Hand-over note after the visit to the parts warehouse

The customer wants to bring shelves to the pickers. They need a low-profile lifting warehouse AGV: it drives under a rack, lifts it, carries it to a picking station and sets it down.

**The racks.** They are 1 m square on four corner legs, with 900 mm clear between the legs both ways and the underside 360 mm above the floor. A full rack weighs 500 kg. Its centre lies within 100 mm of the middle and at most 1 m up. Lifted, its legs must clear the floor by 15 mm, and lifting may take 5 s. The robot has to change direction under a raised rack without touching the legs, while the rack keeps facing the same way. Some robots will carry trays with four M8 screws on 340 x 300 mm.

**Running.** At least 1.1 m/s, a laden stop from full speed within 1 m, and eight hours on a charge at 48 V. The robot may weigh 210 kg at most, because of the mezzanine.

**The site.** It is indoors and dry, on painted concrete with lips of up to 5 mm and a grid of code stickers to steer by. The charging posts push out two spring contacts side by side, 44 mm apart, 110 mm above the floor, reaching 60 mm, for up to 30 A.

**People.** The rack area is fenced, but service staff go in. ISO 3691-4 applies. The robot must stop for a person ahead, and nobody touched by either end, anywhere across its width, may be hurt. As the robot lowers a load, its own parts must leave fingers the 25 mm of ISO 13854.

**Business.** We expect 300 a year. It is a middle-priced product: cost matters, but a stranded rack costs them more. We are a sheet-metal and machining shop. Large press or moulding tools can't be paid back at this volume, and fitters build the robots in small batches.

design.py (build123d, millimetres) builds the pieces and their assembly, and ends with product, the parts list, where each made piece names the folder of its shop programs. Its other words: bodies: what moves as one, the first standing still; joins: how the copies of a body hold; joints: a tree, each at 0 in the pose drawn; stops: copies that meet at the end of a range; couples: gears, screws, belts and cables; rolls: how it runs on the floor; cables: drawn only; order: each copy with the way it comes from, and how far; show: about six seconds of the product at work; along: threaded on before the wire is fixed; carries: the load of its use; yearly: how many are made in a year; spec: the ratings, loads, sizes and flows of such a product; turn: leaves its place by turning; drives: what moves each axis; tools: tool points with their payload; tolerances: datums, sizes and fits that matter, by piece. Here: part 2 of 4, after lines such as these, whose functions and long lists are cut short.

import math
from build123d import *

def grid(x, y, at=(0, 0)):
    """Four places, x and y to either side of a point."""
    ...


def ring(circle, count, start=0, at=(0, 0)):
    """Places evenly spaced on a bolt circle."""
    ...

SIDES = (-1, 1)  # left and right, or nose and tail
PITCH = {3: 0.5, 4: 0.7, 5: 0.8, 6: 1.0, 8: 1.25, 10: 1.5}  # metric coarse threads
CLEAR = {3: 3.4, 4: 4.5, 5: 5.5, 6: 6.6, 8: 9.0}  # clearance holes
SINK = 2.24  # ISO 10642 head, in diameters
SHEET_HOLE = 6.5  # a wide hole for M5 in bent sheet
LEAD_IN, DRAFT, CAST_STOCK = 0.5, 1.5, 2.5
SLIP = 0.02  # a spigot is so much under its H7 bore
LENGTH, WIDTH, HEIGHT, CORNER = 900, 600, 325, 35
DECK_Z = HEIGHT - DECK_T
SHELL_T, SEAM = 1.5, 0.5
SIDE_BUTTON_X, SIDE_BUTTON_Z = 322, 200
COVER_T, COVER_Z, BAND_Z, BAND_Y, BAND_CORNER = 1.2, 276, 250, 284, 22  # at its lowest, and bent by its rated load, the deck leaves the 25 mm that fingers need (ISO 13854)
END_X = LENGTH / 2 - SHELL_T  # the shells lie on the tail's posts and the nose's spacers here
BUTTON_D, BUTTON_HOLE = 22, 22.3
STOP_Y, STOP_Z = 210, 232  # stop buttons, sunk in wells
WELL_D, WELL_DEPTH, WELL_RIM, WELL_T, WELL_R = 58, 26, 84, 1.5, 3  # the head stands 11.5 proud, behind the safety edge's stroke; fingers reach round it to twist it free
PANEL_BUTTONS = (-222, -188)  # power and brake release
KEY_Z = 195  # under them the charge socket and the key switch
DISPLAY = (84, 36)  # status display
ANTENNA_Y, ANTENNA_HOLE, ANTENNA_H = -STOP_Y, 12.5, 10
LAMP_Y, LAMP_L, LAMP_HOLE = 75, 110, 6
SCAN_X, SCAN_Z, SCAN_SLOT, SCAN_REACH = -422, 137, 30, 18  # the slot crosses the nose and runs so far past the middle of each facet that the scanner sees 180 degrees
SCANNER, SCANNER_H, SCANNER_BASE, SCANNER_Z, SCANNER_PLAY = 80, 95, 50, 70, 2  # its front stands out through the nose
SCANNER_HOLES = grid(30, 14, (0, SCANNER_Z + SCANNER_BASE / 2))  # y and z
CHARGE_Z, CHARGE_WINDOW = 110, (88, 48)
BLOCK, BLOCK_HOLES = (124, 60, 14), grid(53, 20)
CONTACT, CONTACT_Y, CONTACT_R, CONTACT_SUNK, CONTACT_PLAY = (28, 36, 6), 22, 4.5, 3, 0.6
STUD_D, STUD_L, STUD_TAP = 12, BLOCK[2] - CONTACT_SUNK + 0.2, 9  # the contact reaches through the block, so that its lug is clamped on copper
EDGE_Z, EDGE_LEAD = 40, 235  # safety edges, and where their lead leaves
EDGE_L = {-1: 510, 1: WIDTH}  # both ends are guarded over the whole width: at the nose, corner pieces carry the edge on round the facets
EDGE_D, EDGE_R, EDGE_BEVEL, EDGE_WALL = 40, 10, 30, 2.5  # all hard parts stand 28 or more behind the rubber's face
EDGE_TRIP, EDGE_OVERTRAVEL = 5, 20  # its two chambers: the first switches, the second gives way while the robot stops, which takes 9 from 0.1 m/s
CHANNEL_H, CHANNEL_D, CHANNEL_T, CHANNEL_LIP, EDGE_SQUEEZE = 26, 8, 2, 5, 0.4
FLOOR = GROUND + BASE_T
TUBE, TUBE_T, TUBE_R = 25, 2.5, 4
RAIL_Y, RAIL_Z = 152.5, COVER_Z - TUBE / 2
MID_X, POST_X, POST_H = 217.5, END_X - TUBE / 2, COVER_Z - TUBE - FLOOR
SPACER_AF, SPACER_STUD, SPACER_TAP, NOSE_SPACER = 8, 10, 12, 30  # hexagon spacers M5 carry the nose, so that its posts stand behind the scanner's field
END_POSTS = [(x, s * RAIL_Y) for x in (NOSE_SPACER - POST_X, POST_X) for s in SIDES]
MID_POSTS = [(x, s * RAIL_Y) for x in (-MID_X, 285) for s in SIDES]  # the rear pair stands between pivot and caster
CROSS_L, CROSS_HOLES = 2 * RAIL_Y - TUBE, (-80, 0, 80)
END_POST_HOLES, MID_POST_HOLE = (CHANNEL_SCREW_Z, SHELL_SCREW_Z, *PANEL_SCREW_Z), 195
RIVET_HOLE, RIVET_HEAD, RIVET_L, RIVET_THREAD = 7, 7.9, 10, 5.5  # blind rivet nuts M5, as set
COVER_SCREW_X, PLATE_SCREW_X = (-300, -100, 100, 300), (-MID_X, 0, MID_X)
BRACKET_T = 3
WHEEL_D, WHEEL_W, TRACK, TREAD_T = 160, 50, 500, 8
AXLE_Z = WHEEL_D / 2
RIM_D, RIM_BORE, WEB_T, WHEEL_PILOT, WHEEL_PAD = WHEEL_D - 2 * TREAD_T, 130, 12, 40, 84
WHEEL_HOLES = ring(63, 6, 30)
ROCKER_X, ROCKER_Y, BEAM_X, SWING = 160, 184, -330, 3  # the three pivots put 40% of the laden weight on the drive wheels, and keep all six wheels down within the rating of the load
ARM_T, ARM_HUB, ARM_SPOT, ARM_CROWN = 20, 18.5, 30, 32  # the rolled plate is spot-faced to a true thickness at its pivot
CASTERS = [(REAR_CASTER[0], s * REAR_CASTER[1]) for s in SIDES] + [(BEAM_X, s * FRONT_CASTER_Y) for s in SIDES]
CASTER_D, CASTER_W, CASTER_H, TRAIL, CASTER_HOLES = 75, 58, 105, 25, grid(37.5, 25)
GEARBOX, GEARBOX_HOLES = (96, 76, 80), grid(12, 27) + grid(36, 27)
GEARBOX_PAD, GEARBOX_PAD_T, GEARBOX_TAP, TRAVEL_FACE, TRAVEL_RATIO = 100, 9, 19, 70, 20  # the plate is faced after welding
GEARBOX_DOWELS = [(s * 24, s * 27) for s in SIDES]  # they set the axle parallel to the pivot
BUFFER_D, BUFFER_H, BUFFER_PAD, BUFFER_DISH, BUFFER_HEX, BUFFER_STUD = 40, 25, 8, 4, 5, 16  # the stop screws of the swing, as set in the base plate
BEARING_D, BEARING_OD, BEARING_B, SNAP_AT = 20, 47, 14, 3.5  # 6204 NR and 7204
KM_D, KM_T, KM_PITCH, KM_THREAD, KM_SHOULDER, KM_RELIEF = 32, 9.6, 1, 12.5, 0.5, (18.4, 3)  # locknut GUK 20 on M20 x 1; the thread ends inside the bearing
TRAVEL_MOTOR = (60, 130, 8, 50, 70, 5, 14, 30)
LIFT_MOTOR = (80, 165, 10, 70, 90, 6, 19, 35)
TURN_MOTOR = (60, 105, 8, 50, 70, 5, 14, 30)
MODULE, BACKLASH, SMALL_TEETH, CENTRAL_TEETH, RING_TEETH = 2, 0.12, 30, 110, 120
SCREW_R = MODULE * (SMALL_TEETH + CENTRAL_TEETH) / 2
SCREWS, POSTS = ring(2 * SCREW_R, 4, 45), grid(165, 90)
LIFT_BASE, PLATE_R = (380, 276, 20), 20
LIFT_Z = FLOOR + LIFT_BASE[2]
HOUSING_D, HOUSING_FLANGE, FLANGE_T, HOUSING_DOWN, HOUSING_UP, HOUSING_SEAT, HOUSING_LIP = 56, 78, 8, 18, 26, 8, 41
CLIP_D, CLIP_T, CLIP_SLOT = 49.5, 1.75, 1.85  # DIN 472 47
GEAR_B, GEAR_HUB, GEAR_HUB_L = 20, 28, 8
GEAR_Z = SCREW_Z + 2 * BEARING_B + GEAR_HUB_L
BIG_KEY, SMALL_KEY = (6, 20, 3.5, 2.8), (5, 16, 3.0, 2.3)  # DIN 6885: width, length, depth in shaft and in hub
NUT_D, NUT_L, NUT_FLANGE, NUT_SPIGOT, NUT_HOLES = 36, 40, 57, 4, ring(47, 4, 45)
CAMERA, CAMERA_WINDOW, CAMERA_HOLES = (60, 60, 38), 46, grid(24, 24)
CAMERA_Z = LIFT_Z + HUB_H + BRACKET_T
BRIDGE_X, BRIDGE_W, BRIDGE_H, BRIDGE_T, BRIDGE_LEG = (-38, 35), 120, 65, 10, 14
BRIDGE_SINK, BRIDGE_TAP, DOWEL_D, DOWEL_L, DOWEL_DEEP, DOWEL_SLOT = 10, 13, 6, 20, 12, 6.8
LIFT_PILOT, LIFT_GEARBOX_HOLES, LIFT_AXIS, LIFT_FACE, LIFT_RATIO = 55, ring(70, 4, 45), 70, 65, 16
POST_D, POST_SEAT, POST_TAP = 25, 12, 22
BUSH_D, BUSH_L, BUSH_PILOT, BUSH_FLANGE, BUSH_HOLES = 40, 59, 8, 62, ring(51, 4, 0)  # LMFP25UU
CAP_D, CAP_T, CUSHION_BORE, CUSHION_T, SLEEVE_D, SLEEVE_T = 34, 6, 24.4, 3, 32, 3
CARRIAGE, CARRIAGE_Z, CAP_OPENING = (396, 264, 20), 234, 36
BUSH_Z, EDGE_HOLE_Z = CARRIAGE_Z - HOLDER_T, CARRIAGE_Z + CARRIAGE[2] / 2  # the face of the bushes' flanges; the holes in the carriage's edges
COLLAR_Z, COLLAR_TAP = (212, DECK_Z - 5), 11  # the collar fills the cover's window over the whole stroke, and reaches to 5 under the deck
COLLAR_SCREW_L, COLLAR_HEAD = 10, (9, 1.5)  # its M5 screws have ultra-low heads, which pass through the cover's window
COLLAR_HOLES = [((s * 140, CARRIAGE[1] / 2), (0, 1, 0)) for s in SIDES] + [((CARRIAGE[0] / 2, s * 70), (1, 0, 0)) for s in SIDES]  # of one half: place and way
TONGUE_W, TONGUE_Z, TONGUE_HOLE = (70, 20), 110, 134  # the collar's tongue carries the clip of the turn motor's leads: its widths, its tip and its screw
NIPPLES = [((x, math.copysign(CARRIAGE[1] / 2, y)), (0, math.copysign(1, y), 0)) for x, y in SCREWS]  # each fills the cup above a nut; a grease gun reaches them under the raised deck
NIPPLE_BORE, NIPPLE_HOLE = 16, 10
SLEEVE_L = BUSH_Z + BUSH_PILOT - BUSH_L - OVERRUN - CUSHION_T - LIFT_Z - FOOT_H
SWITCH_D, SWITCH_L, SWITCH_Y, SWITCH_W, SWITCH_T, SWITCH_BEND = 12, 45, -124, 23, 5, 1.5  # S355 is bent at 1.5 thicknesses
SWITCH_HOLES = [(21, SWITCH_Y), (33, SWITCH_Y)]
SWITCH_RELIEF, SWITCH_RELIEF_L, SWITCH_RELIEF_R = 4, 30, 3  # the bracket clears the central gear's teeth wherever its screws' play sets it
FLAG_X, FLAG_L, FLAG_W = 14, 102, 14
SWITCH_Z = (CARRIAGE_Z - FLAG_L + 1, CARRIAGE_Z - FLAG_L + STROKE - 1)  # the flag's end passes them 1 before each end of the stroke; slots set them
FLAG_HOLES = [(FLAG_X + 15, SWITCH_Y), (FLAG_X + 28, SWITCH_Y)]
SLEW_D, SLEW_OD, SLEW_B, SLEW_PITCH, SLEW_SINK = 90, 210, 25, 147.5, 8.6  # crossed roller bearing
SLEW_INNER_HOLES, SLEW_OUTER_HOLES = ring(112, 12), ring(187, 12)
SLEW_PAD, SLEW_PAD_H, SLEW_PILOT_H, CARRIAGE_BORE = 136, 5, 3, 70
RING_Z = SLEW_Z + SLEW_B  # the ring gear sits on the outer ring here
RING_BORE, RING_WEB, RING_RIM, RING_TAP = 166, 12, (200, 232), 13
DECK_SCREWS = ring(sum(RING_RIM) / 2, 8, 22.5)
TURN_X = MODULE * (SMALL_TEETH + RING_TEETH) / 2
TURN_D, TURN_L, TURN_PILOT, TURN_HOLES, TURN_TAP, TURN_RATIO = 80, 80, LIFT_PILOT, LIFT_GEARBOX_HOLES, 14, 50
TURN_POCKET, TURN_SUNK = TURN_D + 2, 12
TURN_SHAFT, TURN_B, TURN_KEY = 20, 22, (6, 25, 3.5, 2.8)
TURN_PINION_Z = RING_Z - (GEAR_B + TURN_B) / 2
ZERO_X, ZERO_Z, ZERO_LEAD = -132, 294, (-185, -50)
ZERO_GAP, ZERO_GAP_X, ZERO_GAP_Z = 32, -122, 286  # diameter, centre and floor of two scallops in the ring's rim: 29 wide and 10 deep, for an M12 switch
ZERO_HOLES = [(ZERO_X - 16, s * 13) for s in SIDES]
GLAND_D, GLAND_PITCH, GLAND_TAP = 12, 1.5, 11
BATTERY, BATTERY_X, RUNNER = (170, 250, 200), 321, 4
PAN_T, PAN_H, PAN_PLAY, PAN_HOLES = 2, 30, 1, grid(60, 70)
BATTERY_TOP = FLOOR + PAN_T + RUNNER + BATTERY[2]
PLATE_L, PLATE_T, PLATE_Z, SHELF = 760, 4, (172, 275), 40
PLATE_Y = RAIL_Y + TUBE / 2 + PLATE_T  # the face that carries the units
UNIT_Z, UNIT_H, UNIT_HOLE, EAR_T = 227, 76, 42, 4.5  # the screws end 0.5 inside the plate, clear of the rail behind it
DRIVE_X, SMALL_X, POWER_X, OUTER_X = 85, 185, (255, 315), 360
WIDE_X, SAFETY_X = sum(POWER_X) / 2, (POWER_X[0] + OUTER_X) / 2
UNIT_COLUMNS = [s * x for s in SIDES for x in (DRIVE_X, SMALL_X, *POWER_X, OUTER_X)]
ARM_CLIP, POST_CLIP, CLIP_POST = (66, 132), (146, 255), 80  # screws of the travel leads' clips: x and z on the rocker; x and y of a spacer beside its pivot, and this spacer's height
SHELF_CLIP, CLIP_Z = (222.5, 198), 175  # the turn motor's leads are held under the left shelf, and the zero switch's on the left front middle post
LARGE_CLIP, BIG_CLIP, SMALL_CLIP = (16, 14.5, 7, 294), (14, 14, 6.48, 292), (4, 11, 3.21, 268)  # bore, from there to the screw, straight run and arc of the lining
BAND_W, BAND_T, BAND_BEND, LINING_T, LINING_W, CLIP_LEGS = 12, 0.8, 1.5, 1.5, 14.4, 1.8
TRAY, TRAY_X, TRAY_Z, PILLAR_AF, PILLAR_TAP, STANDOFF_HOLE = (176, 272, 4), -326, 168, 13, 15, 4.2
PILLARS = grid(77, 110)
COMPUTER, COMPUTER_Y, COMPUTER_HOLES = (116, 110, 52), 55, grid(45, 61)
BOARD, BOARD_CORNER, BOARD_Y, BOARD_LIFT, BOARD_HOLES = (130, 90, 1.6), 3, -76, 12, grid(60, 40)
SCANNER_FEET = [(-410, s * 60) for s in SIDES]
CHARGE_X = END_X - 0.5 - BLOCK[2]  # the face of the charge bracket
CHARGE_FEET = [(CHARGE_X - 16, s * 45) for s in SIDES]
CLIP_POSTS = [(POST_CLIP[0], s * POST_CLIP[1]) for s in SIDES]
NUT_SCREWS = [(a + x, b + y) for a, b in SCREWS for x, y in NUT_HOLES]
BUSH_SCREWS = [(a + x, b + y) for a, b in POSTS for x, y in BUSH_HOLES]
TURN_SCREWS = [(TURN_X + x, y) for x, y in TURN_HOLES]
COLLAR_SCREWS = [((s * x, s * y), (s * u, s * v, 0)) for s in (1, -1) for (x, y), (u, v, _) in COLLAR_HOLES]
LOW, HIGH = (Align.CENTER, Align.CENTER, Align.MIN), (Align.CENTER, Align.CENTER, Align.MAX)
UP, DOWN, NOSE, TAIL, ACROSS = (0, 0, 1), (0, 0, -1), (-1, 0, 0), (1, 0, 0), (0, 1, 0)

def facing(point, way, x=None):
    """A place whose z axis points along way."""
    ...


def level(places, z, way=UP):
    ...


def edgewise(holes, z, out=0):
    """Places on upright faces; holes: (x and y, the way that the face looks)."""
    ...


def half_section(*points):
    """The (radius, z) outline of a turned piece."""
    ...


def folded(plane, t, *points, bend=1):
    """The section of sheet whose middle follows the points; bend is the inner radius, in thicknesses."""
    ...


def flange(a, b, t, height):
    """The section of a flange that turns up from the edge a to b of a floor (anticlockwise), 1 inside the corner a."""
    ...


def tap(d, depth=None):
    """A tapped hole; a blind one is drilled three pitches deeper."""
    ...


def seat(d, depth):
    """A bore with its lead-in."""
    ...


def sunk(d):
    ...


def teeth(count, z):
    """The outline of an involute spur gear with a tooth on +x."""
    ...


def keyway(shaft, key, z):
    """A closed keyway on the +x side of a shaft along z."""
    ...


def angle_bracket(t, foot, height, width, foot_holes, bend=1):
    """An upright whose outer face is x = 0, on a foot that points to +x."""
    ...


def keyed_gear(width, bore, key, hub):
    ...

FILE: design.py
def make_post_cap():
    with BuildPart() as cap:
        Cylinder(CAP_D / 2, CAP_T, align=LOW)
        with Locations((0, 0, CAP_T)):
            sunk(8)
    return cap.part


def make_stop_sleeve():
    with BuildPart() as sleeve:
        Cylinder(SLEEVE_D / 2, SLEEVE_L, align=LOW)
        Hole(SLEEVE_D / 2 - SLEEVE_T)
    return sleeve.part


def make_carriage():
    t = CARRIAGE[2]
    top = t + SLEW_PAD_H + SLEW_PILOT_H
    with BuildPart() as carriage:
        with BuildSketch():
            RectangleRounded(*CARRIAGE[:2], PLATE_R)
        extrude(amount=t)
        Cylinder(SLEW_PAD / 2, t + SLEW_PAD_H, align=LOW)
        Cylinder((SLEW_D - SLIP) / 2, top, align=LOW)
        chamfer(carriage.edges().group_by(Axis.Z)[-1], LEAD_IN)
        Hole(CARRIAGE_BORE / 2)
        with Locations(*level(POSTS, 0, DOWN)):
            seat(BUSH_D, t)
        with Locations(*level(SCREWS, 0, DOWN)):
            seat(NUT_D, t)
        with Locations(facing((TURN_X, 0, 0), DOWN)):
            Hole(TURN_POCKET / 2, TURN_SUNK)
        with Locations(facing((TURN_X, 0, TURN_SUNK), DOWN)):
            seat(TURN_PILOT, t)
        with Locations(facing((*ZERO_LEAD, 0), DOWN)):
            CounterBoreHole((GLAND_D - GLAND_PITCH) / 2, GLAND_D / 2, GLAND_TAP)  # M12 x 1.5, for the cable gland
        with Locations(*NUT_SCREWS):
            Hole(CLEAR[5] / 2)
        with Locations(*TURN_SCREWS):
            Hole(CLEAR[6] / 2)
        with Locations(*SLEW_INNER_HOLES):
            tap(8)
        with Locations(*BUSH_SCREWS, *FLAG_HOLES, *ZERO_HOLES):
            tap(5)
        with Locations(*edgewise(COLLAR_SCREWS, t / 2)):
            tap(5, COLLAR_TAP)
        with Locations(*edgewise(NIPPLES, t / 2)):
            Hole(3, NIPPLE_BORE)  # M6
    return carriage.part


def make_carriage_collar():
    """One side and one end; two of them shut the lift and the turn's gears in, under the raised deck."""
    t, (foot, top) = COVER_T, COLLAR_Z
    x, y = (CARRIAGE[0] + t) / 2, (CARRIAGE[1] + t) / 2
    tongue = [(TONGUE_W[1] / 2, TONGUE_Z), (TONGUE_W[0] / 2, foot)]
    with BuildPart() as collar:
        extrude(folded(Plane.XY.offset(TONGUE_Z), t, (-x - t / 2, y), (x, y), (x, t / 2 + SEAM - y)), amount=top - TONGUE_Z, dir=UP)
        with BuildSketch(Plane.YZ):  # under its foot only the tongue stays
            Rectangle(WIDTH, 2 * foot)
            Polygon(*tongue, *[(-a, z) for a, z in tongue[::-1]], align=None, mode=Mode.SUBTRACT)
        extrude(amount=x + t, both=True, mode=Mode.SUBTRACT)
        with Locations(facing((x, 0, TONGUE_HOLE), TAIL)):
            Hole(CLEAR[5] / 2, t)
        with Locations(*edgewise(COLLAR_HOLES, EDGE_HOLE_Z, t)):
            Hole(SHEET_HOLE / 2, t)
        with Locations(*edgewise(NIPPLES[:2], EDGE_HOLE_Z, t)):
            Hole(NIPPLE_HOLE / 2, t)
    return collar.part


def make_switch_bracket():
    blank = angle_bracket(SWITCH_T, 47, SWITCH_Z[1] + 16 - LIFT_Z, SWITCH_W, [(x + SWITCH_T, 0) for x, _ in SWITCH_HOLES], SWITCH_BEND)
    with BuildPart() as bracket:
        add(blank)
        with BuildSketch(Plane.YZ):
            with Locations(*[(0, z - LIFT_Z) for z in SWITCH_Z]):
                SlotOverall(20, SWITCH_D + 0.5, rotation=90)
            with Locations((SWITCH_W / 2, GEAR_Z + GEAR_B / 2 - LIFT_Z)):
                RectangleRounded(2 * SWITCH_RELIEF, SWITCH_RELIEF_L, SWITCH_RELIEF_R)
        extrude(amount=SWITCH_T, mode=Mode.SUBTRACT)
    return bracket.part


def make_switch_flag():
    return angle_bracket(BRACKET_T, 35, FLAG_L, FLAG_W, [(x - FLAG_X, 0) for x, _ in FLAG_HOLES])


# ---------------------------------------------------------------- deck turn
def make_ring_gear():
    top = DECK_Z - RING_Z
    with BuildPart() as gear:
        extrude(teeth(RING_TEETH, -GEAR_B), amount=GEAR_B, dir=UP)
        Cylinder(RING_RIM[1] / 2, top, align=LOW)
        Hole(RING_BORE / 2)
        with Locations((0, 0, top)):
            Hole(RING_RIM[0] / 2, top - RING_WEB)
        with Locations(facing((0, 0, -GEAR_B), DOWN)):
            seat(SLEW_OD, GEAR_B)
        with Locations(*SLEW_OUTER_HOLES):
            tap(8)
        with Locations(*level(DECK_SCREWS, top)):
            tap(8, RING_TAP)
        with Locations(*[(s * ZERO_GAP_X, 0, top) for s in SIDES]):  # the zero switch finds a gap whenever the deck lies square on the body
            Hole(ZERO_GAP / 2, DECK_Z - ZERO_GAP_Z)
    return gear.part


def make_turn_pinion():
    return keyed_gear(TURN_B, TURN_SHAFT, TURN_KEY, GEAR_HUB_L)


def make_zero_bracket():
    z = ZERO_Z - CARRIAGE_Z - CARRIAGE[2]
    blank = angle_bracket(BRACKET_T, 25, z + 9.5, 42, [(ZERO_X - x, y) for x, y in ZERO_HOLES])
    with BuildPart() as bracket:
        add(blank)
        with Locations(facing((0, 0, z), TAIL)):
            Hole(SWITCH_D / 2 + 0.25)
    return bracket.part


# ---------------------------------------------------------------- carriers of the electrics
def make_drive_plate():
    """The face on the frame is y = 0; the flange at its foot is the cable shelf over the rocker."""
    t = PLATE_T
    with BuildPart() as plate:
        extrude(folded(Plane.YZ, t, (t / 2, PLATE_Z[1]), (t / 2, PLATE_Z[0] + t / 2), (SHELF, PLATE_Z[0] + t / 2)), amount=PLATE_L / 2, both=True)
        with BuildSketch(Plane.XZ):
            with Locations(*[(x, RAIL_Z) for x in PLATE_SCREW_X], *[(s * x, MID_POST_HOLE) for x, _ in MID_POSTS[::2] for s in SIDES]):
                Circle(SHEET_HOLE / 2)
            with Locations(*[(x, UNIT_Z + s * UNIT_HOLE) for x in UNIT_COLUMNS for s in SIDES]):
                Circle(2)  # M4
        extrude(amount=t, both=True, mode=Mode.SUBTRACT)
        with Locations((-SHELF_CLIP[0], SHELF_CLIP[1] - PLATE_Y + t, PLATE_Z[0])):
            Hole(CLEAR[5] / 2, 2 * t)
    return plate.part


TRAY_M4 = [(x, COMPUTER_Y + y) for x, y in COMPUTER_HOLES]
TRAY_STANDOFFS = [(x, BOARD_Y + y) for x, y in BOARD_HOLES]


def make_control_tray():
    with BuildPart() as tray:
        with BuildSketch():
            RectangleRounded(*TRAY[:2], 8)
            with Locations(*PILLARS):
                Circle(3, mode=Mode.SUBTRACT)
            with Locations(*TRAY_M4):
                Circle(2, mode=Mode.SUBTRACT)
            with Locations(*TRAY_STANDOFFS):
                Circle(STANDOFF_HOLE / 2, mode=Mode.SUBTRACT)
        extrude(amount=TRAY[2])
    return tray.part


def make_tray_pillar():
    with BuildPart() as pillar:
        with BuildSketch():
            RegularPolygon(PILLAR_AF / 2, 6, major_radius=False)
        extrude(amount=TRAY_Z - FLOOR)
        with Locations((0, 0, TRAY_Z - FLOOR), facing((0, 0, 0), DOWN)):
            tap(5, PILLAR_TAP)
    return pillar.part


def make_control_board():
    with BuildPart() as board:
        with BuildSketch():
            RectangleRounded(*BOARD[:2], BOARD_CORNER)
            with Locations(*BOARD_HOLES):
                Circle(1.6, mode=Mode.SUBTRACT)
        extrude(amount=BOARD[2])
    return board.part


def make_battery_pan():
    x, y = [size / 2 + PAN_PLAY - PAN_T for size in BATTERY[:2]]
    edge = [(x, -y), (x, y), (-x, y), (-x, -y)]
    with BuildPart() as pan:
        with BuildSketch():
            Rectangle(2 * x, 2 * y)
            with Locations(*PAN_HOLES):
                Circle(SHEET_HOLE / 2, mode=Mode.SUBTRACT)
        extrude(amount=PAN_T)
        for k in range(4):
            section, along, length = flange(edge[k], edge[(k + 1) % 4], PAN_T, PAN_H)
            extrude(section, amount=length, dir=along)
    return pan.part


def make_battery_clamp():
    blank = angle_bracket(PAN_T, 45, COVER_Z - 2 - BATTERY_TOP, 190, [])
    with BuildPart() as clamp:
        add(blank)
        with BuildSketch(Plane.YZ):
            with Locations(*[(y, RAIL_Z - BATTERY_TOP) for y in CROSS_HOLES]):
                SlotOverall(10, 6, rotation=90)
        extrude(amount=PAN_T, mode=Mode.SUBTRACT)
    return clamp.part


def make_scanner_bracket():
    back = SCAN_X + SCANNER / 2 + BRACKET_T
    blank = angle_bracket(BRACKET_T, 42, SCANNER_Z + SCANNER_BASE - FLOOR, 138, [(back - x, y) for x, y in SCANNER_FEET])
    with BuildPart() as bracket:
        add(blank)
        with Locations(*[facing((0, y, z - FLOOR), TAIL) for y, z in SCANNER_HOLES]):
            Hole(CLEAR[4] / 2, 2 * BRACKET_T)
    return bracket.part


def make_charge_bracket():
    z = CHARGE_Z - FLOOR
    blank = angle_bracket(BRACKET_T, 23, z + BLOCK[1] / 2, BLOCK[0], [(CHARGE_X - x, y) for x, y in CHARGE_FEET])
    with BuildPart() as bracket:
        add(blank)
        with BuildSketch(Plane.YZ):
            with Locations((0, z - CONTACT[1] / 2)):  # open at the top, where the leads leave
                RectangleRounded(CHARGE_WINDOW[0], 2 * BLOCK[1], 6, align=(Align.CENTER, Align.MIN))
            with Locations(*[(y, z + v) for y, v in BLOCK_HOLES]):
                Circle(3)
        extrude(amount=BRACKET_T, mode=Mode.SUBTRACT)
    return bracket.part


def make_contact_block():
    t = BLOCK[2]
    with BuildPart() as block:
        Box(*BLOCK, align=LOW)
        with BuildSketch(Plane.XY.offset(t)):
            with GridLocations(2 * CONTACT_Y, 0, 2, 1):
                RectangleRounded(CONTACT[0] + CONTACT_PLAY, CONTACT[1] + CONTACT_PLAY, CONTACT_R)
        extrude(amount=-CONTACT_SUNK, mode=Mode.SUBTRACT)
        with GridLocations(2 * CONTACT_Y, 0, 2, 1):
            Hole((STUD_D + 1) / 2)
        with Locations(*BLOCK_HOLES):
            tap(5)
    return block.part


def make_charge_contact():
    with BuildPart() as contact:
        with BuildSketch():
            RectangleRounded(*CONTACT[:2], CONTACT_R)
        extrude(amount=CONTACT[2])
        Cylinder(STUD_D / 2, STUD_L, align=HIGH)
        with Locations(facing((0, 0, -STUD_L), DOWN)):
            tap(6, STUD_TAP)
    return contact.part


# ---------------------------------------------------------------- bought parts
def thread(d, start, end, male=False, pitch=None):
    return {"male": male, "d": d, "pitch": pitch or PITCH[d], "from": list(start), "to": list(end)}


def make_screw(standard, d, length):
    """The face that bears on the work is z = 0 (the head's top, if countersunk)."""
    key = {3: 2.5, 4: 3, 5: 4, 6: 5, 8: 6}[d]
    tip = [(0, -length), (d / 2 - 0.5, -length), (d / 2, 0.5 - length)]
    if standard == "ISO4762":
        r, top = {3: 5.5, 4: 7, 5: 8.5, 6: 10, 8: 13}[d] / 2, d
        head = [(d / 2, 0), (r, 0), (r, 0.9 * d), (r - 0.1 * d, d), (0, d)]
    elif standard == "ISO7380":
        r, top, key = 0.95 * d, 0.55 * d, 0.6 * d
        head = [(d / 2, 0), (r, 0), (r, 0.08 * d), (0.85 * r, 0.27 * d), (0.65 * r, 0.44 * d), (0.42 * r, top), (0, top)]
    elif standard == "ultra-low":
        r, top, key = COLLAR_HEAD[0] / 2, COLLAR_HEAD[1], 0.6 * d
        head = [(d / 2, 0), (r, 0), (r, top - LEAD_IN), (r - LEAD_IN, top), (0, top)]
    else:
        r, top, key = SINK * d / 2, 0, 5
        head = [(d / 2, d / 2 - r), (r, 0), (0, 0)]
    with BuildPart() as screw:
        revolve(half_section(*tip, *head), Axis.Z)
        with BuildSketch(Plane.XY.offset(top)):
            RegularPolygon(key / 2, 6, major_radius=False)
        extrude(amount=-0.4 * d, mode=Mode.SUBTRACT)
    return screw.part


def make_washer(bore, outer, t):
    with BuildPart() as washer:
        Cylinder(outer / 2, t, align=LOW)
        Hole(bore / 2)
    return washer.part


def make_thin_nut(d, flats, t):
    with BuildPart() as nut:
        with BuildSketch():
            RegularPolygon(flats / 2, 6, major_radius=False)
            Circle(d / 2, mode=Mode.SUBTRACT)
        extrude(amount=t)
    return nut.part


def make_locknut():
    with BuildPart() as nut:
        revolve(half_section((BEARING_D / 2, 0), (KM_D / 2 - 3, 0), (KM_D / 2, 1.7), (KM_D / 2, 6.5), (13.5, 6.5), (13.5, KM_T), (BEARING_D / 2, KM_T)), Axis.Z)  # the collar holds the nylon ring
        with PolarLocations(KM_D / 2, 4):
            Box(4, 4, 2 * KM_T, mode=Mode.SUBTRACT)
    return nut.part


def make_dowel():
    with BuildPart() as dowel:
        Cylinder(DOWEL_D / 2, DOWEL_L, align=LOW)
        chamfer(dowel.edges().filter_by(GeomType.CIRCLE), 0.6)
    return dowel.part


def make_key(key):
    with BuildPart() as piece:
        with BuildSketch():
            SlotOverall(key[1], key[0])
        extrude(amount=key[0])
    return piece.part


def make_circlip():
    with BuildPart() as clip:
        with BuildSketch():
            Circle(CLIP_D / 2)
            with Locations((0, -0.9)):
                Circle(CLIP_D / 2 - 3.5, mode=Mode.SUBTRACT)
            with Locations(*[(s * 6.2, -20.8) for s in SIDES]):
                Circle(2.7)
                Circle(1.25, mode=Mode.SUBTRACT)
            Rectangle(7.3, CLIP_D, align=(Align.CENTER, Align.MAX), mode=Mode.SUBTRACT)
        extrude(amount=CLIP_T)
    return clip.part


def make_bearing_ring(bore, outer, width, inner, snap=False):
    """One ring of a sealed ball bearing; the inner one is drawn with the row of balls, the outer one with the seals."""
    a, b, mid = bore / 2, outer / 2, width / 2
    pitch, ball, land = (a + b) / 2, 0.27 * (b - a), 0.3 * (b - a)
    ridge = [(a + land, mid - ball), (pitch + ball / 2, mid - ball), (pitch + ball, mid), (pitch + ball / 2, mid + ball), (a + land, mid + ball)]
    if inner:
        outline = [(a, 0), (a + land, 0), *ridge, (a + land, width), (a, width)]
    else:
        rim = [(b, width - SNAP_AT), (26.35, width - SNAP_AT), (26.35, width - 2.4), (b, width - 2.4)] if snap else []
        outline = [(a + land + 0.05, 0.5), *[(r + 0.05, z) for r, z in ridge], (a + land + 0.05, width - 0.5), (b - land, width - 0.5), (b - land, width), (b, width),
                   *rim[::-1], (b, 0), (b - land, 0), (b - land, 0.5)]
    with BuildPart() as piece:
        revolve(half_section(*outline), Axis.Z)
    return piece.part


def make_slewing_ring(inner):
    """Crossed roller bearing; its inner ring is counterbored from above, its outer ring from below."""
    p, h, mid = SLEW_PITCH / 2, 7, SLEW_B / 2
    edge, r = (SLEW_D / 2, p - 0.05) if inner else (SLEW_OD / 2, p + 0.05)
    with BuildPart() as piece:
        revolve(half_section((edge, 0), (r, 0), (r, mid - h), (r + h, mid), (r, mid + h), (r, SLEW_B), (edge, SLEW_B)), Axis.Z)
        with Locations(*(level(SLEW_INNER_HOLES, SLEW_B) if inner else level(SLEW_OUTER_HOLES, 0, DOWN))):
            CounterBoreHole(CLEAR[8] / 2, 7, SLEW_SINK)
    return piece.part


def make_guide_bush():
    """The face of its flange, under the pilot, is z = 0."""
    with BuildPart() as bush:
        with Locations((0, 0, BUSH_PILOT)):
            Cylinder(BUSH_D / 2, BUSH_L, align=HIGH)
        Cylinder(BUSH_FLANGE / 2, FLANGE_T, align=HIGH)
        Hole(POST_D / 2 + 0.02)
        with Locations(*BUSH_HOLES):
            Hole(CLEAR[5] / 2)
    return bush.part


def make_grease_nipple():
    with BuildPart() as nipple:
        with BuildSketch():
            RegularPolygon(3.5, 6, major_radius=False)
        extrude(amount=3)
        Cylinder(3, 6, align=HIGH)
        with Locations((0, 0, 3)):
            CounterSinkHole(1, 2.5, counter_sink_angle=120)
    return nipple.part


def make_swing_stop():
    """The face under its pad is z = 0."""
    with BuildPart() as screw:
        with BuildSketch():
            RegularPolygon(8, 6, major_radius=False)
        extrude(amount=-BUFFER_DISH - BUFFER_HEX)
        Cylinder(BUFFER_D / 2, BUFFER_DISH, align=HIGH)
        Cylinder(5, BUFFER_DISH + BUFFER_HEX + BUFFER_STUD, align=HIGH)
    return screw.part


def make_swing_pad():
    with BuildPart() as pad:
        Cylinder(BUFFER_D / 2, BUFFER_PAD, align=LOW)
    return pad.part


def make_rivet_nut():
    """As set, with its head flush; the collar that folds behind the wall is left out"""
    r, neck = RIVET_HOLE / 2, RIVET_THREAD - RIVET_L
    with BuildPart() as nut:
        revolve(half_section((2.8, 0), (RIVET_HEAD / 2, 0), (r, r - RIVET_HEAD / 2), (r, 0.4 - RIVET_L), (r - 0.4, -RIVET_L), (2.5, -RIVET_L), (2.5, neck), (2.8, neck)), Axis.Z)
    return nut.part


def make_hex_spacer(length):
    """It stands on z = 0, with its stud below."""
    with BuildPart() as spacer:
        with BuildSketch():
            RegularPolygon(SPACER_AF / 2, 6, major_radius=False)
        extrude(amount=length)
        Cylinder(2.5, SPACER_STUD, align=HIGH)
        with Locations((0, 0, length)):
            Hole(2.5, SPACER_TAP)
    return spacer.part


def make_clip_nut():
    with BuildPart() as nut:
        with BuildSketch():
            RegularPolygon(4, 6, major_radius=False)
        extrude(amount=4.7)
        Cylinder(3.75, 6.2, align=LOW)
        Hole(2.5)
    return nut.part


def make_clip_band(clip):
    """The bundle runs along y above the origin, and the screw stands on +x."""
    bore, reach, _, _ = clip
    r, bend, end = bore / 2 + LINING_T + BAND_T / 2, BAND_BEND + BAND_T / 2, reach + BAND_W / 2
    axis, upper = r + BAND_T / 2, CLIP_LEGS - BAND_T / 2
    fall = math.degrees(math.asin((axis - upper - bend) / (r + bend)))
    knee = (r + bend) * math.cos(math.radians(fall))
    with BuildPart() as band:
        with BuildLine(Plane.XZ) as path:
            Line((end, BAND_T / 2), (0, BAND_T / 2))
            CenterArc((0, axis), r, -90, -270 - fall)
            CenterArc((knee, upper + bend), bend, 180 - fall, 90 + fall)
            Line((knee, upper), (end, upper))
        with BuildSketch(Plane((end, 0, BAND_T / 2), x_dir=(0, 1, 0), z_dir=NOSE)):
            Rectangle(BAND_W, BAND_T)
        sweep(path=path.line)
        with Locations((reach, 0)):
            Cylinder(2.65, 10, mode=Mode.SUBTRACT)
        fillet(band.edges().filter_by(Axis.Z).group_by(Axis.X)[-1], 0.4 * BAND_W)
    return band.part


def make_clip_lining(clip):
    bore, _, run, arc = clip
    with BuildPart() as lining:
        with BuildSketch(Plane.YZ) as channel:  # it grips the band's edges
            with Locations((0, LINING_T / 2)):
                Rectangle(LINING_W, LINING_T + 2 * BAND_T)
            with Locations((0, BAND_T / 2)):
                Rectangle(BAND_W + 0.1, BAND_T + 0.1, mode=Mode.SUBTRACT)
            with Locations((0, -0.5)):
                Rectangle(BAND_W - 4, 1.2, mode=Mode.SUBTRACT)
        extrude(amount=run)
        revolve(channel.sketch, Axis((0, 0, bore / 2 + LINING_T + BAND_T), (0, 1, 0)), arc)
        split(bisect_by=Plane.XY)
    return lining.part


def make_grommet():
    r, t = LAMP_HOLE / 2, SHELL_T
    with BuildPart() as grommet:
        revolve(half_section((2, t), (r + t, t), (r + t, 0), (r, 0), (r, -t), (r + t, -t), (r + t, -2 * t), (2, -2 * t)), Axis.Z)
    return grommet.part


def make_gland():
    with BuildPart() as gland:
        revolve(half_section((0, -8), (GLAND_D / 2, -8), (GLAND_D / 2, 5.5), (8.4, 5.5), (8.4, 17), (6, 22), (0, 22)), Axis.Z)
        with BuildSketch():
            RegularPolygon(7.5, 6, major_radius=False)
        extrude(amount=3.5)
        Hole(3.25)
    return gland.part


LUG_T, LUG_TUBE, LUG_END = 2, 6.8, 20.5


def make_lug():
    """Its palm lies on z = 0, and the wire leaves along x."""
    with BuildPart() as lug:
        with BuildSketch():
            with Locations((4, 0)):
                SlotOverall(19, 11)
            Circle(3.2, mode=Mode.SUBTRACT)
        extrude(amount=LUG_T)
        with Locations(facing((LUG_END, 0, LUG_TUBE / 2), TAIL)):
            Cylinder(LUG_TUBE / 2, 11, align=HIGH)
    return lug.part


def motor_holes(motor):
    return ring(motor[4], 4, 45)


def motor_sockets(motor):
    """The power and brake plug, and the encoder plug: the end of each that lies toward the motor's tail."""
    return [(x, motor[0] / 2 + 8, z - motor[1]) for x, z in ((-9, 42), (9, 8))]


def rotor_outline(motor, gap):
    frame, length, flange_t, _, _, _, shaft, _ = motor
    steps = [(shaft / 2 + 1, 3), (shaft / 2 + 1, -flange_t - 12), (0.27 * frame, -flange_t - 12), (0.27 * frame, 55 - length), (5, 55 - length),  # journal, magnets
             (5, 40 - length), (0.35 * frame, 40 - length), (0.35 * frame, 36 - length), (5, 36 - length),  # brake disc
             (5, 14 - length), (14, 14 - length), (14, 12 - length), (0, 12 - length)]  # encoder disc
    return [(r + gap * (r > 0), z) for r, z in steps]


def make_motor_case(motor):
    frame, length, flange_t, pilot, _, screw, _, _ = motor
    with BuildPart() as case:
        with BuildSketch():
            RectangleRounded(frame, frame, 4)
        extrude(amount=-flange_t)
        for size, end in ((frame, length - 25), (frame - 6, length)):  # stator and brake, encoder cap
            with BuildSketch(Plane.XY.offset(-flange_t)):
                Rectangle(size, size)
                with Locations(*grid(frame / 2, frame / 2)):
                    RectangleRounded(0.37 * frame, 0.37 * frame, 4, mode=Mode.SUBTRACT)
            extrude(amount=flange_t - end)
        Cylinder(pilot / 2, 3, align=LOW)
        with Locations(*motor_holes(motor)):
            Hole(CLEAR[screw] / 2, flange_t)
        with Locations(*motor_sockets(motor)):
            with Locations((0, -3, 0)):
                Box(16, 20, 22, align=LOW)
        revolve(half_section((0, 3), *rotor_outline(motor, 0.1)), Axis.Z, mode=Mode.SUBTRACT)
    return case.part


def motor_key(motor):
    return BIG_KEY if motor[6] > 17 else SMALL_KEY


def make_motor_rotor(motor):
    """The motor is sold with its key in the shaft."""
    (shaft, length), key = motor[6:], motor_key(motor)
    with BuildPart() as rotor:
        revolve(half_section((0, length), (shaft / 2 - LEAD_IN, length), (shaft / 2, length - LEAD_IN), (shaft / 2, 3), *rotor_outline(motor, 0)), Axis.Z)
        extrude(keyway(shaft, key, length - 3 - key[1] / 2), amount=key[0])
    return rotor.part


INPUT_BEARING, INPUT_L, MESH = 18, 49.8, 0.2  # from the motor's flange to the bearing and the end of a gearbox's input shaft, and on to its output shaft


def make_gearbox_input(motor):
    """The keyed hollow input shaft of a gearbox, in the motor's coordinates."""
    r, length, key = motor[6] / 2, motor[7] + 1, motor_key(motor)
    with BuildPart() as hub:
        revolve(half_section((r, 5), (r + 6, 5), (r + 6, INPUT_L), (0, INPUT_L), (0, length), (r, length)), Axis.Z)
        with Locations((0, 0, INPUT_BEARING)):
            Cylinder(r + 9, 8)
            Cylinder(r, 8, mode=Mode.SUBTRACT)
        Box(r + key[3], key[0], length, align=(Align.MIN, Align.CENTER, Align.MIN), mode=Mode.SUBTRACT)
    return hub.part


def motor_adapter(motor, place):
    """Cuts the seat of a motor into a gearbox; place is the motor's."""
    with Locations(place):
        Cylinder(motor[3] / 2, 4, align=LOW, mode=Mode.SUBTRACT)
        Cylinder(motor[6] / 2 + 6.05, INPUT_L + MESH, align=LOW, mode=Mode.SUBTRACT)
        with Locations((0, 0, INPUT_BEARING)):
            Cylinder(motor[6] / 2 + 9.05, 8.1, mode=Mode.SUBTRACT)
        with Locations(*motor_holes(motor)):
            Cylinder(motor[5] / 2, 13, align=LOW, mode=Mode.SUBTRACT)


def adapter_threads(motor, place):
    return [thread(motor[5], (place * Pos(x, y, 0)).position, (place * Pos(x, y, 13)).position) for x, y in motor_holes(motor)]


TRAVEL_SEAT = facing((-TRAVEL_FACE, 0, 0), TAIL)
LIFT_SEAT = facing((LIFT_FACE, 0, LIFT_AXIS), NOSE, UP)
TURN_SEAT = facing((0, 0, -TURN_L), UP)
OUTPUT_FACE = (TRACK - WEB_T) / 2 - ROCKER_Y  # the wheel's web lies here

def make_travel_gearbox():
    """It has holes above and below, and is turned over for the left side."""
    with BuildPart() as case:
        Box(*GEARBOX)
        fillet(case.edges().filter_by(Axis.Y), 4)
        with Locations(TRAVEL_SEAT):
            Box(TRAVEL_MOTOR[0], TRAVEL_MOTOR[0], TRAVEL_FACE - GEARBOX[0] / 2, align=LOW)
        with Locations(facing((0, -30, 0), (0, 1, 0))):
            Cylinder(37, OUTPUT_FACE + 14, align=LOW)  # bearing and seal boss
            Cylinder(20.05, OUTPUT_FACE + 14, align=LOW, mode=Mode.SUBTRACT)
        motor_adapter(TRAVEL_MOTOR, TRAVEL_SEAT)
        with Locations(*level(GEARBOX_HOLES, GEARBOX[2] / 2), *level(GEARBOX_HOLES, -GEARBOX[2] / 2, DOWN)):
            Hole(4, GEARBOX_TAP)
        with Locations(*level(GEARBOX_DOWELS, GEARBOX[2] / 2), *level([(x, -y) for x, y in GEARBOX_DOWELS], -GEARBOX[2] / 2, DOWN)):
            seat(DOWEL_D, DOWEL_DEEP)
    return case.part


def make_travel_output():
    r, z = (WHEEL_PILOT - SLIP) / 2, OUTPUT_FACE
    with BuildPart() as output:
        revolve(half_section((0, -30), (20, -30), (20, z - 15), (40, z - 15), (40, z), (r, z), (r, z + 9), (r - 1, z + 10), (0, z + 10)), Axis.Z)
        with Locations(*WHEEL_HOLES):
            Hole(4)
    return output.part


def make_lift_gearbox():
    """Its mounting face is z = 0, and its output points down."""
    frame = LIFT_MOTOR[0]
    with BuildPart() as case:
        with Locations((0, 0, LIFT_AXIS - frame / 2)):
            with Locations(((LIFT_FACE - frame / 2) / 2, 0)):
                Box(LIFT_FACE + frame / 2, frame, frame, align=LOW)
        fillet(case.edges().filter_by(Axis.X), 4)
        Cylinder(frame / 2 - 0.5, LIFT_AXIS, align=LOW)
        Cylinder((LIFT_PILOT - SLIP) / 2, 3, align=HIGH)
        Hole(15.05, LIFT_AXIS + 20)
        motor_adapter(LIFT_MOTOR, LIFT_SEAT)
        with Locations(*LIFT_GEARBOX_HOLES):
            Hole(3, 12)
    return case.part


LIFT_SHOULDER = GEAR_Z + GEAR_B + GEAR_HUB_L - LIFT_Z - BRIDGE_H  # below the gearbox's face
LIFT_TIP = GEAR_Z + 0.5 - LIFT_Z - BRIDGE_H
TURN_FACE = CARRIAGE_Z + TURN_SUNK
TURN_SHOULDER = TURN_PINION_Z - GEAR_HUB_L - TURN_FACE
TURN_TIP = TURN_SHOULDER + GEAR_HUB_L + TURN_B - 0.5


def make_lift_output():
    r = BEARING_D / 2
    with BuildPart() as output:
        revolve(half_section((0, LIFT_AXIS + 20), (15, LIFT_AXIS + 20), (15, -3), (13, -3), (13, LIFT_SHOULDER), (r, LIFT_SHOULDER), (r, LIFT_TIP), (0, LIFT_TIP)), Axis.Z)
        extrude(keyway(BEARING_D, BIG_KEY, (LIFT_SHOULDER + LIFT_TIP) / 2), amount=BIG_KEY[0], mode=Mode.SUBTRACT)
        with Locations((0, 0, LIFT_TIP)):
            Hole(4, 20)
    return output.part


def make_turn_gearbox():
    frame, adapter = TURN_MOTOR[0], 22
    with BuildPart() as case:
        with BuildSketch(Plane.XY.offset(-TURN_L)):
            RectangleRounded(frame, frame, 4)
        extrude(amount=adapter)
        Cylinder(TURN_D / 2, TURN_L - adapter, align=HIGH)
        Cylinder((TURN_PILOT - SLIP) / 2, 3, align=LOW)
        Hole(15.05, TURN_L - INPUT_L)
        motor_adapter(TURN_MOTOR, TURN_SEAT)
        with Locations(*TURN_HOLES):
            Hole(3, TURN_TAP)
    return case.part


def make_turn_output():
    r, foot = TURN_SHAFT / 2, INPUT_L + MESH - TURN_L
    with BuildPart() as output:
        revolve(half_section((0, foot), (15, foot), (15, 3), (13, 3), (13, TURN_SHOULDER), (r, TURN_SHOULDER), (r, TURN_TIP), (0, TURN_TIP)), Axis.Z)
        extrude(keyway(TURN_SHAFT, TURN_KEY, (TURN_SHOULDER + TURN_TIP) / 2), amount=TURN_KEY[0], mode=Mode.SUBTRACT)
        with Locations((0, 0, TURN_TIP)):
            Hole(4, 20)
    return output.part


def make_caster_top():
    with BuildPart() as top:
        with BuildSketch(Plane.XY.offset(CASTER_H)):
            RectangleRounded(95, 70, 8)
            with Locations(*CASTER_HOLES):
                Circle(4, mode=Mode.SUBTRACT)
        extrude(amount=-10)
        revolve(half_section((0, 95), (33, 95), (33, 89), (15, 89), (15, 84), (20, 84), (20, 80), (0, 80)), Axis.Z)  # upper race and king pin
    return top.part


def make_caster_fork():
    axle, w = (TRAIL, 0, CASTER_D / 2), CASTER_W / 2 + 0.5
    with BuildPart() as fork:
        with BuildSketch(Plane.XZ) as side:
            Polygon((-24, 83), (-24, 74), (TRAIL - 10, 22), (TRAIL + 16, 28), (30, 83), align=None)
            fillet(side.vertices().sort_by(Axis.Y)[:2], 10)
        extrude(amount=w + 4, both=True)
        Box(120, 2 * w, 78, align=LOW, mode=Mode.SUBTRACT)
        with Locations((0, 0, 78)):
            Cylinder(33, 11, align=LOW)
        revolve(half_section((0, 89), (15.05, 89), (15.05, 84), (20.05, 84), (20.05, 79.9), (0, 79.9)), Axis.Z, mode=Mode.SUBTRACT)
        with Locations(facing(axle, (0, 1, 0))):
            Cylinder(6, 2 * w + 8)
        with BuildSketch(*[Plane(facing(Vector(axle) + Vector(0, s * (w + 4), 0), (0, s, 0))) for s in SIDES]):
            RegularPolygon(8, 6)
        extrude(amount=4)
    return fork.part


def make_caster_wheels():
    r, w = CASTER_D / 2, CASTER_W / 2
    half = [(13, 4), (r - 2, 4), (r, 6), (r, w - 2), (r - 2, w), (r - 8, w), (r - 10, w - 3), (13, w - 3), (13, w + 0.3), (6.05, w + 0.3)]
    with BuildPart() as wheels:
        revolve(half_section(*half, *[(a, -z) for a, z in half[::-1]]), Axis.Z)
    return wheels.part


def make_proximity_switch():
    with BuildPart() as switch:
        revolve(half_section((0, 0), (5.3, 0), (5.3, -1), (SWITCH_D / 2, -1), (SWITCH_D / 2, 6 - SWITCH_L), (4.5, 6 - SWITCH_L), (4.5, -SWITCH_L), (0, -SWITCH_L)), Axis.Z)
    return switch.part


def make_floor_camera():
    with BuildPart() as camera:
        Box(*CAMERA, align=LOW)
        fillet(camera.edges().filter_by(Axis.Z), 5)
        revolve(half_section((0, 0), (21, 0), (21, -8), (13, -8), (11, -4), (9, -4), (9, -10), (7, -10), (7, -9), (0, -9)), Axis.Z)  # ring light and lens
        with Locations(facing((0, -CAMERA[1] / 2, 22), (0, -1, 0))):
            Cylinder(7, 12, align=LOW)
        with Locations(*CAMERA_HOLES):
            Hole(2, 8)
    return camera.part


SCANNER_SOCKETS = [(18, s * (SCANNER / 2 + 12), SCANNER_BASE / 2) for s in SIDES]  # Ethernet; supply, field inputs and safety outputs


def make_scanner():
    with BuildPart() as scanner:
        Box(SCANNER, SCANNER, SCANNER_BASE, align=LOW)
        fillet(scanner.edges().filter_by(Axis.Z).group_by(Axis.X)[0], 30)
        with Locations(*[facing(p, (0, -s, 0)) for p, s in zip(SCANNER_SOCKETS, SIDES)]):
            Cylinder(7, 12, align=LOW)
        with Locations(*[facing((SCANNER / 2, y, z - SCANNER_Z), TAIL) for y, z in SCANNER_HOLES]):
            Hole(2, 7)
    return scanner.part


def make_scanner_window():
    with BuildPart() as window:
        Cone(31, 38, SCANNER_H - SCANNER_BASE, align=LOW)
        fillet(window.edges().sort_by(Axis.Z)[-1], 3)
    return window.part


BATTERY_SOCKETS = [(60, -BATTERY[1] / 2 - 10, z) for z in (180, 155, 130, 105)]  # plus, minus, CAN, power button


def make_battery():
    top = RUNNER + BATTERY[2]
    with BuildPart() as battery:
        with Locations((0, 0, RUNNER)):
            Box(*BATTERY, align=LOW)
        fillet(battery.edges().filter_by(Axis.Z), 8)
        with GridLocations(0, 200, 1, 2):
            Box(150, 24, RUNNER, align=LOW)
        with BuildSketch(Plane.XY.offset(top)):  # folding handle
            with Locations((12, 0)):
                RectangleRounded(56, 130, 14)
                RectangleRounded(36, 110, 6, mode=Mode.SUBTRACT)
        extrude(amount=9)
        with Locations(*[facing(p, (0, 1, 0)) for p in BATTERY_SOCKETS]):
            Cylinder(9, 12, align=LOW)
    return battery.part


UNITS = {  # width, depth, the columns of its screws, and its plugs, on the face that looks outward
    "Servo drive": (140, 40, [0], [(x, y) for y in (22, -22) for x in (-52, -30, -8)]),
    "Contactor": (48, 46, [0], [(-13, 20), (13, 20), (0, -22), (0, -1)]),  # both poles; coil and mirror contact; a tap across the poles
    "Precharge resistor": (32, 20, [0], [(0, -22)]),
    "Brake chopper": (46, 40, [0], [(0, -22)]),
    "Main fuse": (40, 34, [0], [(0, 22), (0, -22)]),
    "Bus block": (44, 30, [0], [(x, y) for x in (-11, 11) for y in (-27, -9, 9, 27)]),
    "Converter": (100, 36, [POWER_X[0] - WIDE_X, POWER_X[1] - WIDE_X], [(x, -24) for x in (-36, -12, 12, 36)]),
    "Safety controller": (130, 36, [POWER_X[0] - SAFETY_X, OUTER_X - SAFETY_X], [(x, y) for y in (22, -22, 0) for x in range(-54, 55, 18)]),
    "Radio": (40, 26, [0], [(0, 22), (0, -22)]),
    "Speaker": (46, 30, [0], [(0, -29)]),
}
PLUG_H, PAD = 8, (120, 64, 1)


def make_unit(name):
    """An electric unit on its mounting plate, with its plugs pushed in."""
    width, depth, columns, plugs = UNITS[name]
    with BuildPart() as unit:
        Box(width, UNIT_H, depth, align=LOW)
        fillet(unit.edges().filter_by(Axis.Z), 14 if name == "Contactor" else 3)
        with BuildSketch():
            with Locations(*[(x, 0) for x in columns]):
                RectangleRounded(20, 2 * UNIT_HOLE + 10, 4)
        extrude(amount=EAR_T)
        with Locations(*[(x, s * UNIT_HOLE) for x in columns for s in SIDES]):
            Hole(CLEAR[4] / 2)
        with Locations(*[(x, y, depth) for x, y in plugs]):
            Box(15, 13, PLUG_H, align=LOW)
        if name == "Servo drive":
            Box(*PAD, align=LOW, mode=Mode.SUBTRACT)
        if name in ("Servo drive", "Converter"):  # cooling fins
            with Locations(*[(width / 2 - 8 - 7 * k, 0 if name == "Servo drive" else 28, depth) for k in range(8 if name == "Servo drive" else 13)]):
                Box(4, UNIT_H, 16, mode=Mode.SUBTRACT)
        if name == "Speaker":
            with Locations((0, 8, depth)):
                Cone(6, 19, 8, align=HIGH, mode=Mode.SUBTRACT)
    return unit.part


def make_thermal_pad():
    with BuildPart() as pad:
        Box(*PAD, align=LOW)
    return pad.part


COMPUTER_PLUGS = [(x, -40) for x in range(-45, 46, 18)]


def make_computer():
    with BuildPart() as computer:
        Box(*COMPUTER, align=LOW)
        with Locations(*[(0, y, COMPUTER[2]) for y in range(-24, 53, 8)]):
            Box(COMPUTER[0], 4, 20, mode=Mode.SUBTRACT)
        Box(COMPUTER[0] - 10, COMPUTER[1] + 24, EAR_T, align=LOW)
        with Locations(*COMPUTER_HOLES):
            Hole(CLEAR[4] / 2)
        with Locations(*[(x, y, COMPUTER[2]) for x, y in COMPUTER_PLUGS]):
            Box(14, 14, PLUG_H, align=LOW)
    return computer.part


def make_stop_button():
    with BuildPart() as body:
        revolve(half_section((0, 20), (9, 20), (9, 11), (14.75, 11), (14.75, 0), (BUTTON_D / 2, 0), (BUTTON_D / 2, -13), (0, -13)), Axis.Z)
    return body.part


def make_stop_head():
    with BuildPart() as head:
        revolve(half_section((0, 20), (12, 20), (15, 25), (15, 35), (11, 38), (0, 39)), Axis.Z)
    return head.part


def make_stop_contacts():
    with BuildPart() as contacts:
        with Locations((0, 0, -13)):
            Box(29, 29, 6, align=HIGH)
            Box(20, 38, 34, align=HIGH)
    return contacts.part


def make_push_button():
    with BuildPart() as button:
        revolve(half_section((0, 2.5), (8.5, 2.5), (8.5, 1.7), (9.7, 1.7), (9.7, 2.2), (11.7, 2.2), (12.5, 1.4), (12.5, 0), (BUTTON_D / 2, 0), (BUTTON_D / 2, -16), (10, -16), (10, -30), (0, -30)), Axis.Z)
    return button.part


KEY_SWITCH_L, SOCKET_L = 40, 32


def panel_fitting(length):
    """A body for a 22 mm hole, with its bezel."""
    return half_section((0, 3), (13, 3), (14, 2), (14, 0), (BUTTON_D / 2, 0), (BUTTON_D / 2, -16), (10, -16), (10, -length), (0, -length))


def make_key_switch():
    with BuildPart() as switch:
        revolve(panel_fitting(KEY_SWITCH_L), Axis.Z)
        Box(2, 9, 20, mode=Mode.SUBTRACT)
    return switch.part


def make_charge_socket():
    with BuildPart() as socket:
        revolve(panel_fitting(SOCKET_L), Axis.Z)
        with GridLocations(9, 0, 2, 1):
            Cylinder(2, 24, mode=Mode.SUBTRACT)
    return socket.part


def make_display():
    with BuildPart() as display:
        with BuildSketch():
            RectangleRounded(DISPLAY[0] + 8, DISPLAY[1] + 8, 4)
        extrude(amount=1.5)
        with BuildSketch():
            RectangleRounded(DISPLAY[0] - 0.6, DISPLAY[1] - 0.6, 2)
        extrude(amount=-14)
        with Locations((0, 0, 1.5)):
            Box(DISPLAY[0] - 8, DISPLAY[1] - 8, 1, mode=Mode.SUBTRACT)
    return display.part


def make_antenna():
    with BuildPart() as antenna:
        revolve(half_section((0, ANTENNA_H), (17, ANTENNA_H), (21, ANTENNA_H - 3), (22, 0), (SWITCH_D / 2, 0), (SWITCH_D / 2, -14), (0, -14)), Axis.Z)
    return antenna.part


def make_light_strip():
    with BuildPart() as strip:
        with BuildSketch():
            SlotOverall(LAMP_L, 14)
        extrude(amount=5)
        fillet(strip.edges().group_by(Axis.Z)[-1], 2)
        Cylinder(5, 2, align=LOW, mode=Mode.SUBTRACT)  # its lead leaves from the back
    return strip.part


def edge_run(section, end, cap=0):
    """A length of the edge's profile. The tail's ends are bevelled and capped; the nose's run on into its corner pieces."""
    reach = EDGE_L[end] / 2 - (cap if end > 0 else 0)
    half = [(0, reach), (EDGE_D - EDGE_BEVEL - cap / 2, reach), (EDGE_D, reach - EDGE_BEVEL - cap / 2)]
    with BuildPart() as run:
        extrude(section, amount=reach, both=True)
        if end > 0:
            with BuildSketch(Plane.XZ):
                Polygon(*half, *[(x, -z) for x, z in half[::-1]], align=None)
            extrude(amount=CHANNEL_H, both=True, mode=Mode.INTERSECT)
    return run.part


def make_safety_edge(end):
    """Its foot slides into the channel on the bench, and its lead leaves from the groove in the foot."""
    h, t, back = CHANNEL_H / 2, CHANNEL_T, CHANNEL_D + 0.3
    half = [(t + 3.2, 5.5), (t, 5.5), (t, h - t + EDGE_SQUEEZE), (CHANNEL_D - t, h - t + EDGE_SQUEEZE), (CHANNEL_D - t, h - CHANNEL_LIP - 0.3), (back, h - CHANNEL_LIP - 0.3), (back, h), (EDGE_D, h)]
    with BuildSketch() as section:
        with BuildLine():
            Polyline(*half, *[(a, -b) for a, b in half[::-1]], close=True)
        make_face()
        fillet(section.vertices().group_by(Axis.X)[-1], EDGE_R)
    with BuildSketch() as chambers:
        with Locations((back + EDGE_WALL + EDGE_OVERTRAVEL / 2, 0)):
            RectangleRounded(EDGE_OVERTRAVEL, CHANNEL_H - 2 * EDGE_WALL, 3)
        with Locations((EDGE_D - EDGE_WALL - EDGE_TRIP / 2, 0)):
            SlotOverall(h, EDGE_TRIP, rotation=90)
    rubber, air = edge_run(section.sketch, end), edge_run(chambers.sketch, end, EDGE_WALL)
    with BuildPart() as edge:
        add(rubber)
        add(air, mode=Mode.SUBTRACT)
        with Locations(facing((0, 0, 0), NOSE)):  # the chambers breathe through the foot
            Hole(1, EDGE_D - EDGE_WALL - 1)
    return edge.part


def make_edge_corner():
    """It plugs into an end of the nose's edge, and is bonded to the facet; the skin of the nose is x = 0."""
    start, side = EDGE_L[-1] / 2, WIDTH / 2
    with BuildPart() as corner:
        with BuildSketch():
            Polygon((0, start), (0, side - CORNER), (CORNER, side), (EDGE_BEVEL - EDGE_D, side), (-EDGE_D, side - EDGE_BEVEL), (-EDGE_D, start), align=None)
        extrude(amount=CHANNEL_H / 2, both=True)
        fillet([e for e in corner.edges().filter_by(Plane.XY) if e.center().X < -EDGE_D / 2 and e.center().Y > start + 1], EDGE_R)
        offset(amount=-EDGE_WALL, openings=corner.faces().sort_by(Axis.Y)[0])
    return corner.part


# ---------------------------------------------------------------- where things stand
FLIP, QUARTER, HALF_TURN = Rot(180, 0, 0), Rot(0, 0, 90), Rot(0, 0, 180)
PIVOTS = [facing((ROCKER_X, s * ROCKER_Y, AXLE_Z), (0, s, 0)) for s in SIDES] + [facing((BEAM_X, 0, AXLE_Z), NOSE)]
PIVOT_ENDS = [pivot * turn for pivot in PIVOTS for turn in (Location(), FLIP)]
SEATS = [Pos(ROCKER_X, s * ROCKER_Y, FLOOR) for s in SIDES] + [Pos(BEAM_X, 0, FLOOR) * QUARTER]
CASTER_PADS = [Pos(x, y) * Rot(0, 0, angle) for (x, y), angle in zip(CASTERS, (0, 0, -90, 90))]
GEARBOXES = [Pos(0, s * ROCKER_Y, AXLE_Z) for s in SIDES]
WHEELS = [facing((0, s * TRACK / 2, AXLE_Z), (0, s, 0)) for s in SIDES]
TRAVEL_MOTORS = [place * TRAVEL_SEAT for place in GEARBOXES]
LIFT_GEARBOX, TURN_GEARBOX = Pos(-SCREW_R, 0, LIFT_Z + BRIDGE_H), Pos(TURN_X, 0, TURN_FACE)
LIFT_MOTOR_AT, TURN_MOTOR_AT = LIFT_GEARBOX * LIFT_SEAT, TURN_GEARBOX * TURN_SEAT
CAMERA_AT, SCANNER_AT, BATTERY_AT = Pos(0, 0, CAMERA_Z), Pos(SCAN_X, 0, SCANNER_Z), Pos(BATTERY_X, 0, FLOOR + PAN_T)
COMPUTER_AT, BOARD_AT = Pos(TRAY_X, COMPUTER_Y, TRAY_Z + TRAY[2]), Pos(TRAY_X, BOARD_Y, TRAY_Z + BOARD_LIFT)
BLOCK_AT = facing((CHARGE_X, 0, CHARGE_Z), TAIL)
SWITCHES = [facing((FLAG_X - 2, SWITCH_Y, z), TAIL) for z in SWITCH_Z] + [facing((-RING_RIM[1] / 2 - 2, 0, ZERO_Z), TAIL)]
STOPS = [facing((s * (END_X - WELL_DEPTH), STOP_Y, STOP_Z), (s, 0, 0)) for s in SIDES]
BUTTONS = ([facing((e * SIDE_BUTTON_X, s * WIDTH / 2, SIDE_BUTTON_Z), (0, s, 0)) for s in SIDES for e in SIDES]
           + [facing((LENGTH / 2, y, STOP_Z), TAIL) for y in PANEL_BUTTONS])
LAMPS = [facing((-LENGTH / 2, s * LAMP_Y, STOP_Z), NOSE) for s in SIDES]
ANTENNA_AT, DISPLAY_AT = facing((-LENGTH / 2, ANTENNA_Y, STOP_Z), NOSE), facing((LENGTH / 2, 0, STOP_Z), TAIL)
SOCKET_AT, KEY_SWITCH_AT = [facing((LENGTH / 2, y, KEY_Z), TAIL) for y in PANEL_BUTTONS]
EDGES = [facing((s * LENGTH / 2, 0, EDGE_Z), (0, -s, 0), (s, 0, 0)) for s in SIDES]
TERMINALS = [BLOCK_AT * facing((s * CONTACT_Y, 0, BLOCK[2] - CONTACT_SUNK - STUD_L), DOWN, (0, 1, 0)) for s in SIDES]
FRAME_Y = RAIL_Y + TUBE / 2
CLIPS = [  # the face under each clip's screw, with x from the bundle to the screw: on both rockers and beside their pivots, on the carriage and the shelf, on the post
    *[facing((ARM_CLIP[0], s * (ROCKER_Y - ARM_T / 2), ARM_CLIP[1]), (0, -s, 0), DOWN) for s in SIDES], *[facing((x, y, FLOOR + CLIP_POST), UP, NOSE) for x, y in CLIP_POSTS],
    facing((CARRIAGE[0] / 2 + COVER_T, 0, TONGUE_HOLE), TAIL, UP), facing((SHELF_CLIP[0], -SHELF_CLIP[1], PLATE_Z[0]), DOWN),
    facing((-MID_X, TUBE - FRAME_Y, CLIP_Z), ACROSS, NOSE)]
CLIP_SIZES = 4 * [LARGE_CLIP] + 2 * [BIG_CLIP] + [SMALL_CLIP]
BUNDLES = [place * Pos(-size[1], 0) for place, size in zip(CLIPS, CLIP_SIZES)]
RIVET_NUTS = [  # the tube, a point on its face, and the way that this faces
    *[(f"End post-{k}", (x + math.copysign(TUBE / 2, x), y, z), NOSE if x < 0 else TAIL) for k, (x, y) in enumerate(END_POSTS, 1) for z in END_POST_HOLES],
    *[(f"Middle post-{k}", (x, math.copysign(FRAME_Y, y), MID_POST_HOLE), (0, round(y / RAIL_Y), 0)) for k, (x, y) in enumerate(MID_POSTS, 1)],
    ("Middle post-1", (-MID_X, TUBE - FRAME_Y, CLIP_Z), (0, 1, 0)),
    *[(f"Rail-{k}", (x, s * FRAME_Y, RAIL_Z), (0, s, 0)) for k, s in enumerate(SIDES, 1) for x in PLATE_SCREW_X],
    *[(f"Rail-{k}", (x, s * RAIL_Y, COVER_Z), UP) for k, s in enumerate(SIDES, 1) for x in COVER_SCREW_X],
    *[("Cross tube-4", (MID_X + TUBE / 2, y, RAIL_Z), TAIL) for y in CROSS_HOLES]]
MOUNTED = {  # on the left (-1) and right (1) drive plate, at x
    "Radio-1": (-1, -OUTER_X), "Converter-1": (-1, -WIDE_X), "Speaker-1": (-1, -SMALL_X), "Servo drive-1": (-1, -DRIVE_X), "Servo drive-2": (-1, DRIVE_X),
    "Bus block-1": (-1, SMALL_X), "Contactor-1": (-1, POWER_X[0]), "Main fuse-1": (-1, POWER_X[1]),
    "Safety controller-1": (1, -SAFETY_X), "Brake chopper-1": (1, -SMALL_X), "Servo drive-3": (1, -DRIVE_X), "Servo drive-4": (1, DRIVE_X),
    "Bus block-2": (1, SMALL_X), "Contactor-2": (1, POWER_X[0]), "Contactor-3": (1, POWER_X[1]), "Precharge resistor-1": (1, OUTER_X),
}
UNIT_AT = {copy: facing((x, s * PLATE_Y, UNIT_Z), (0, s, 0), (-s, 0, 0)) for copy, (s, x) in MOUNTED.items()}
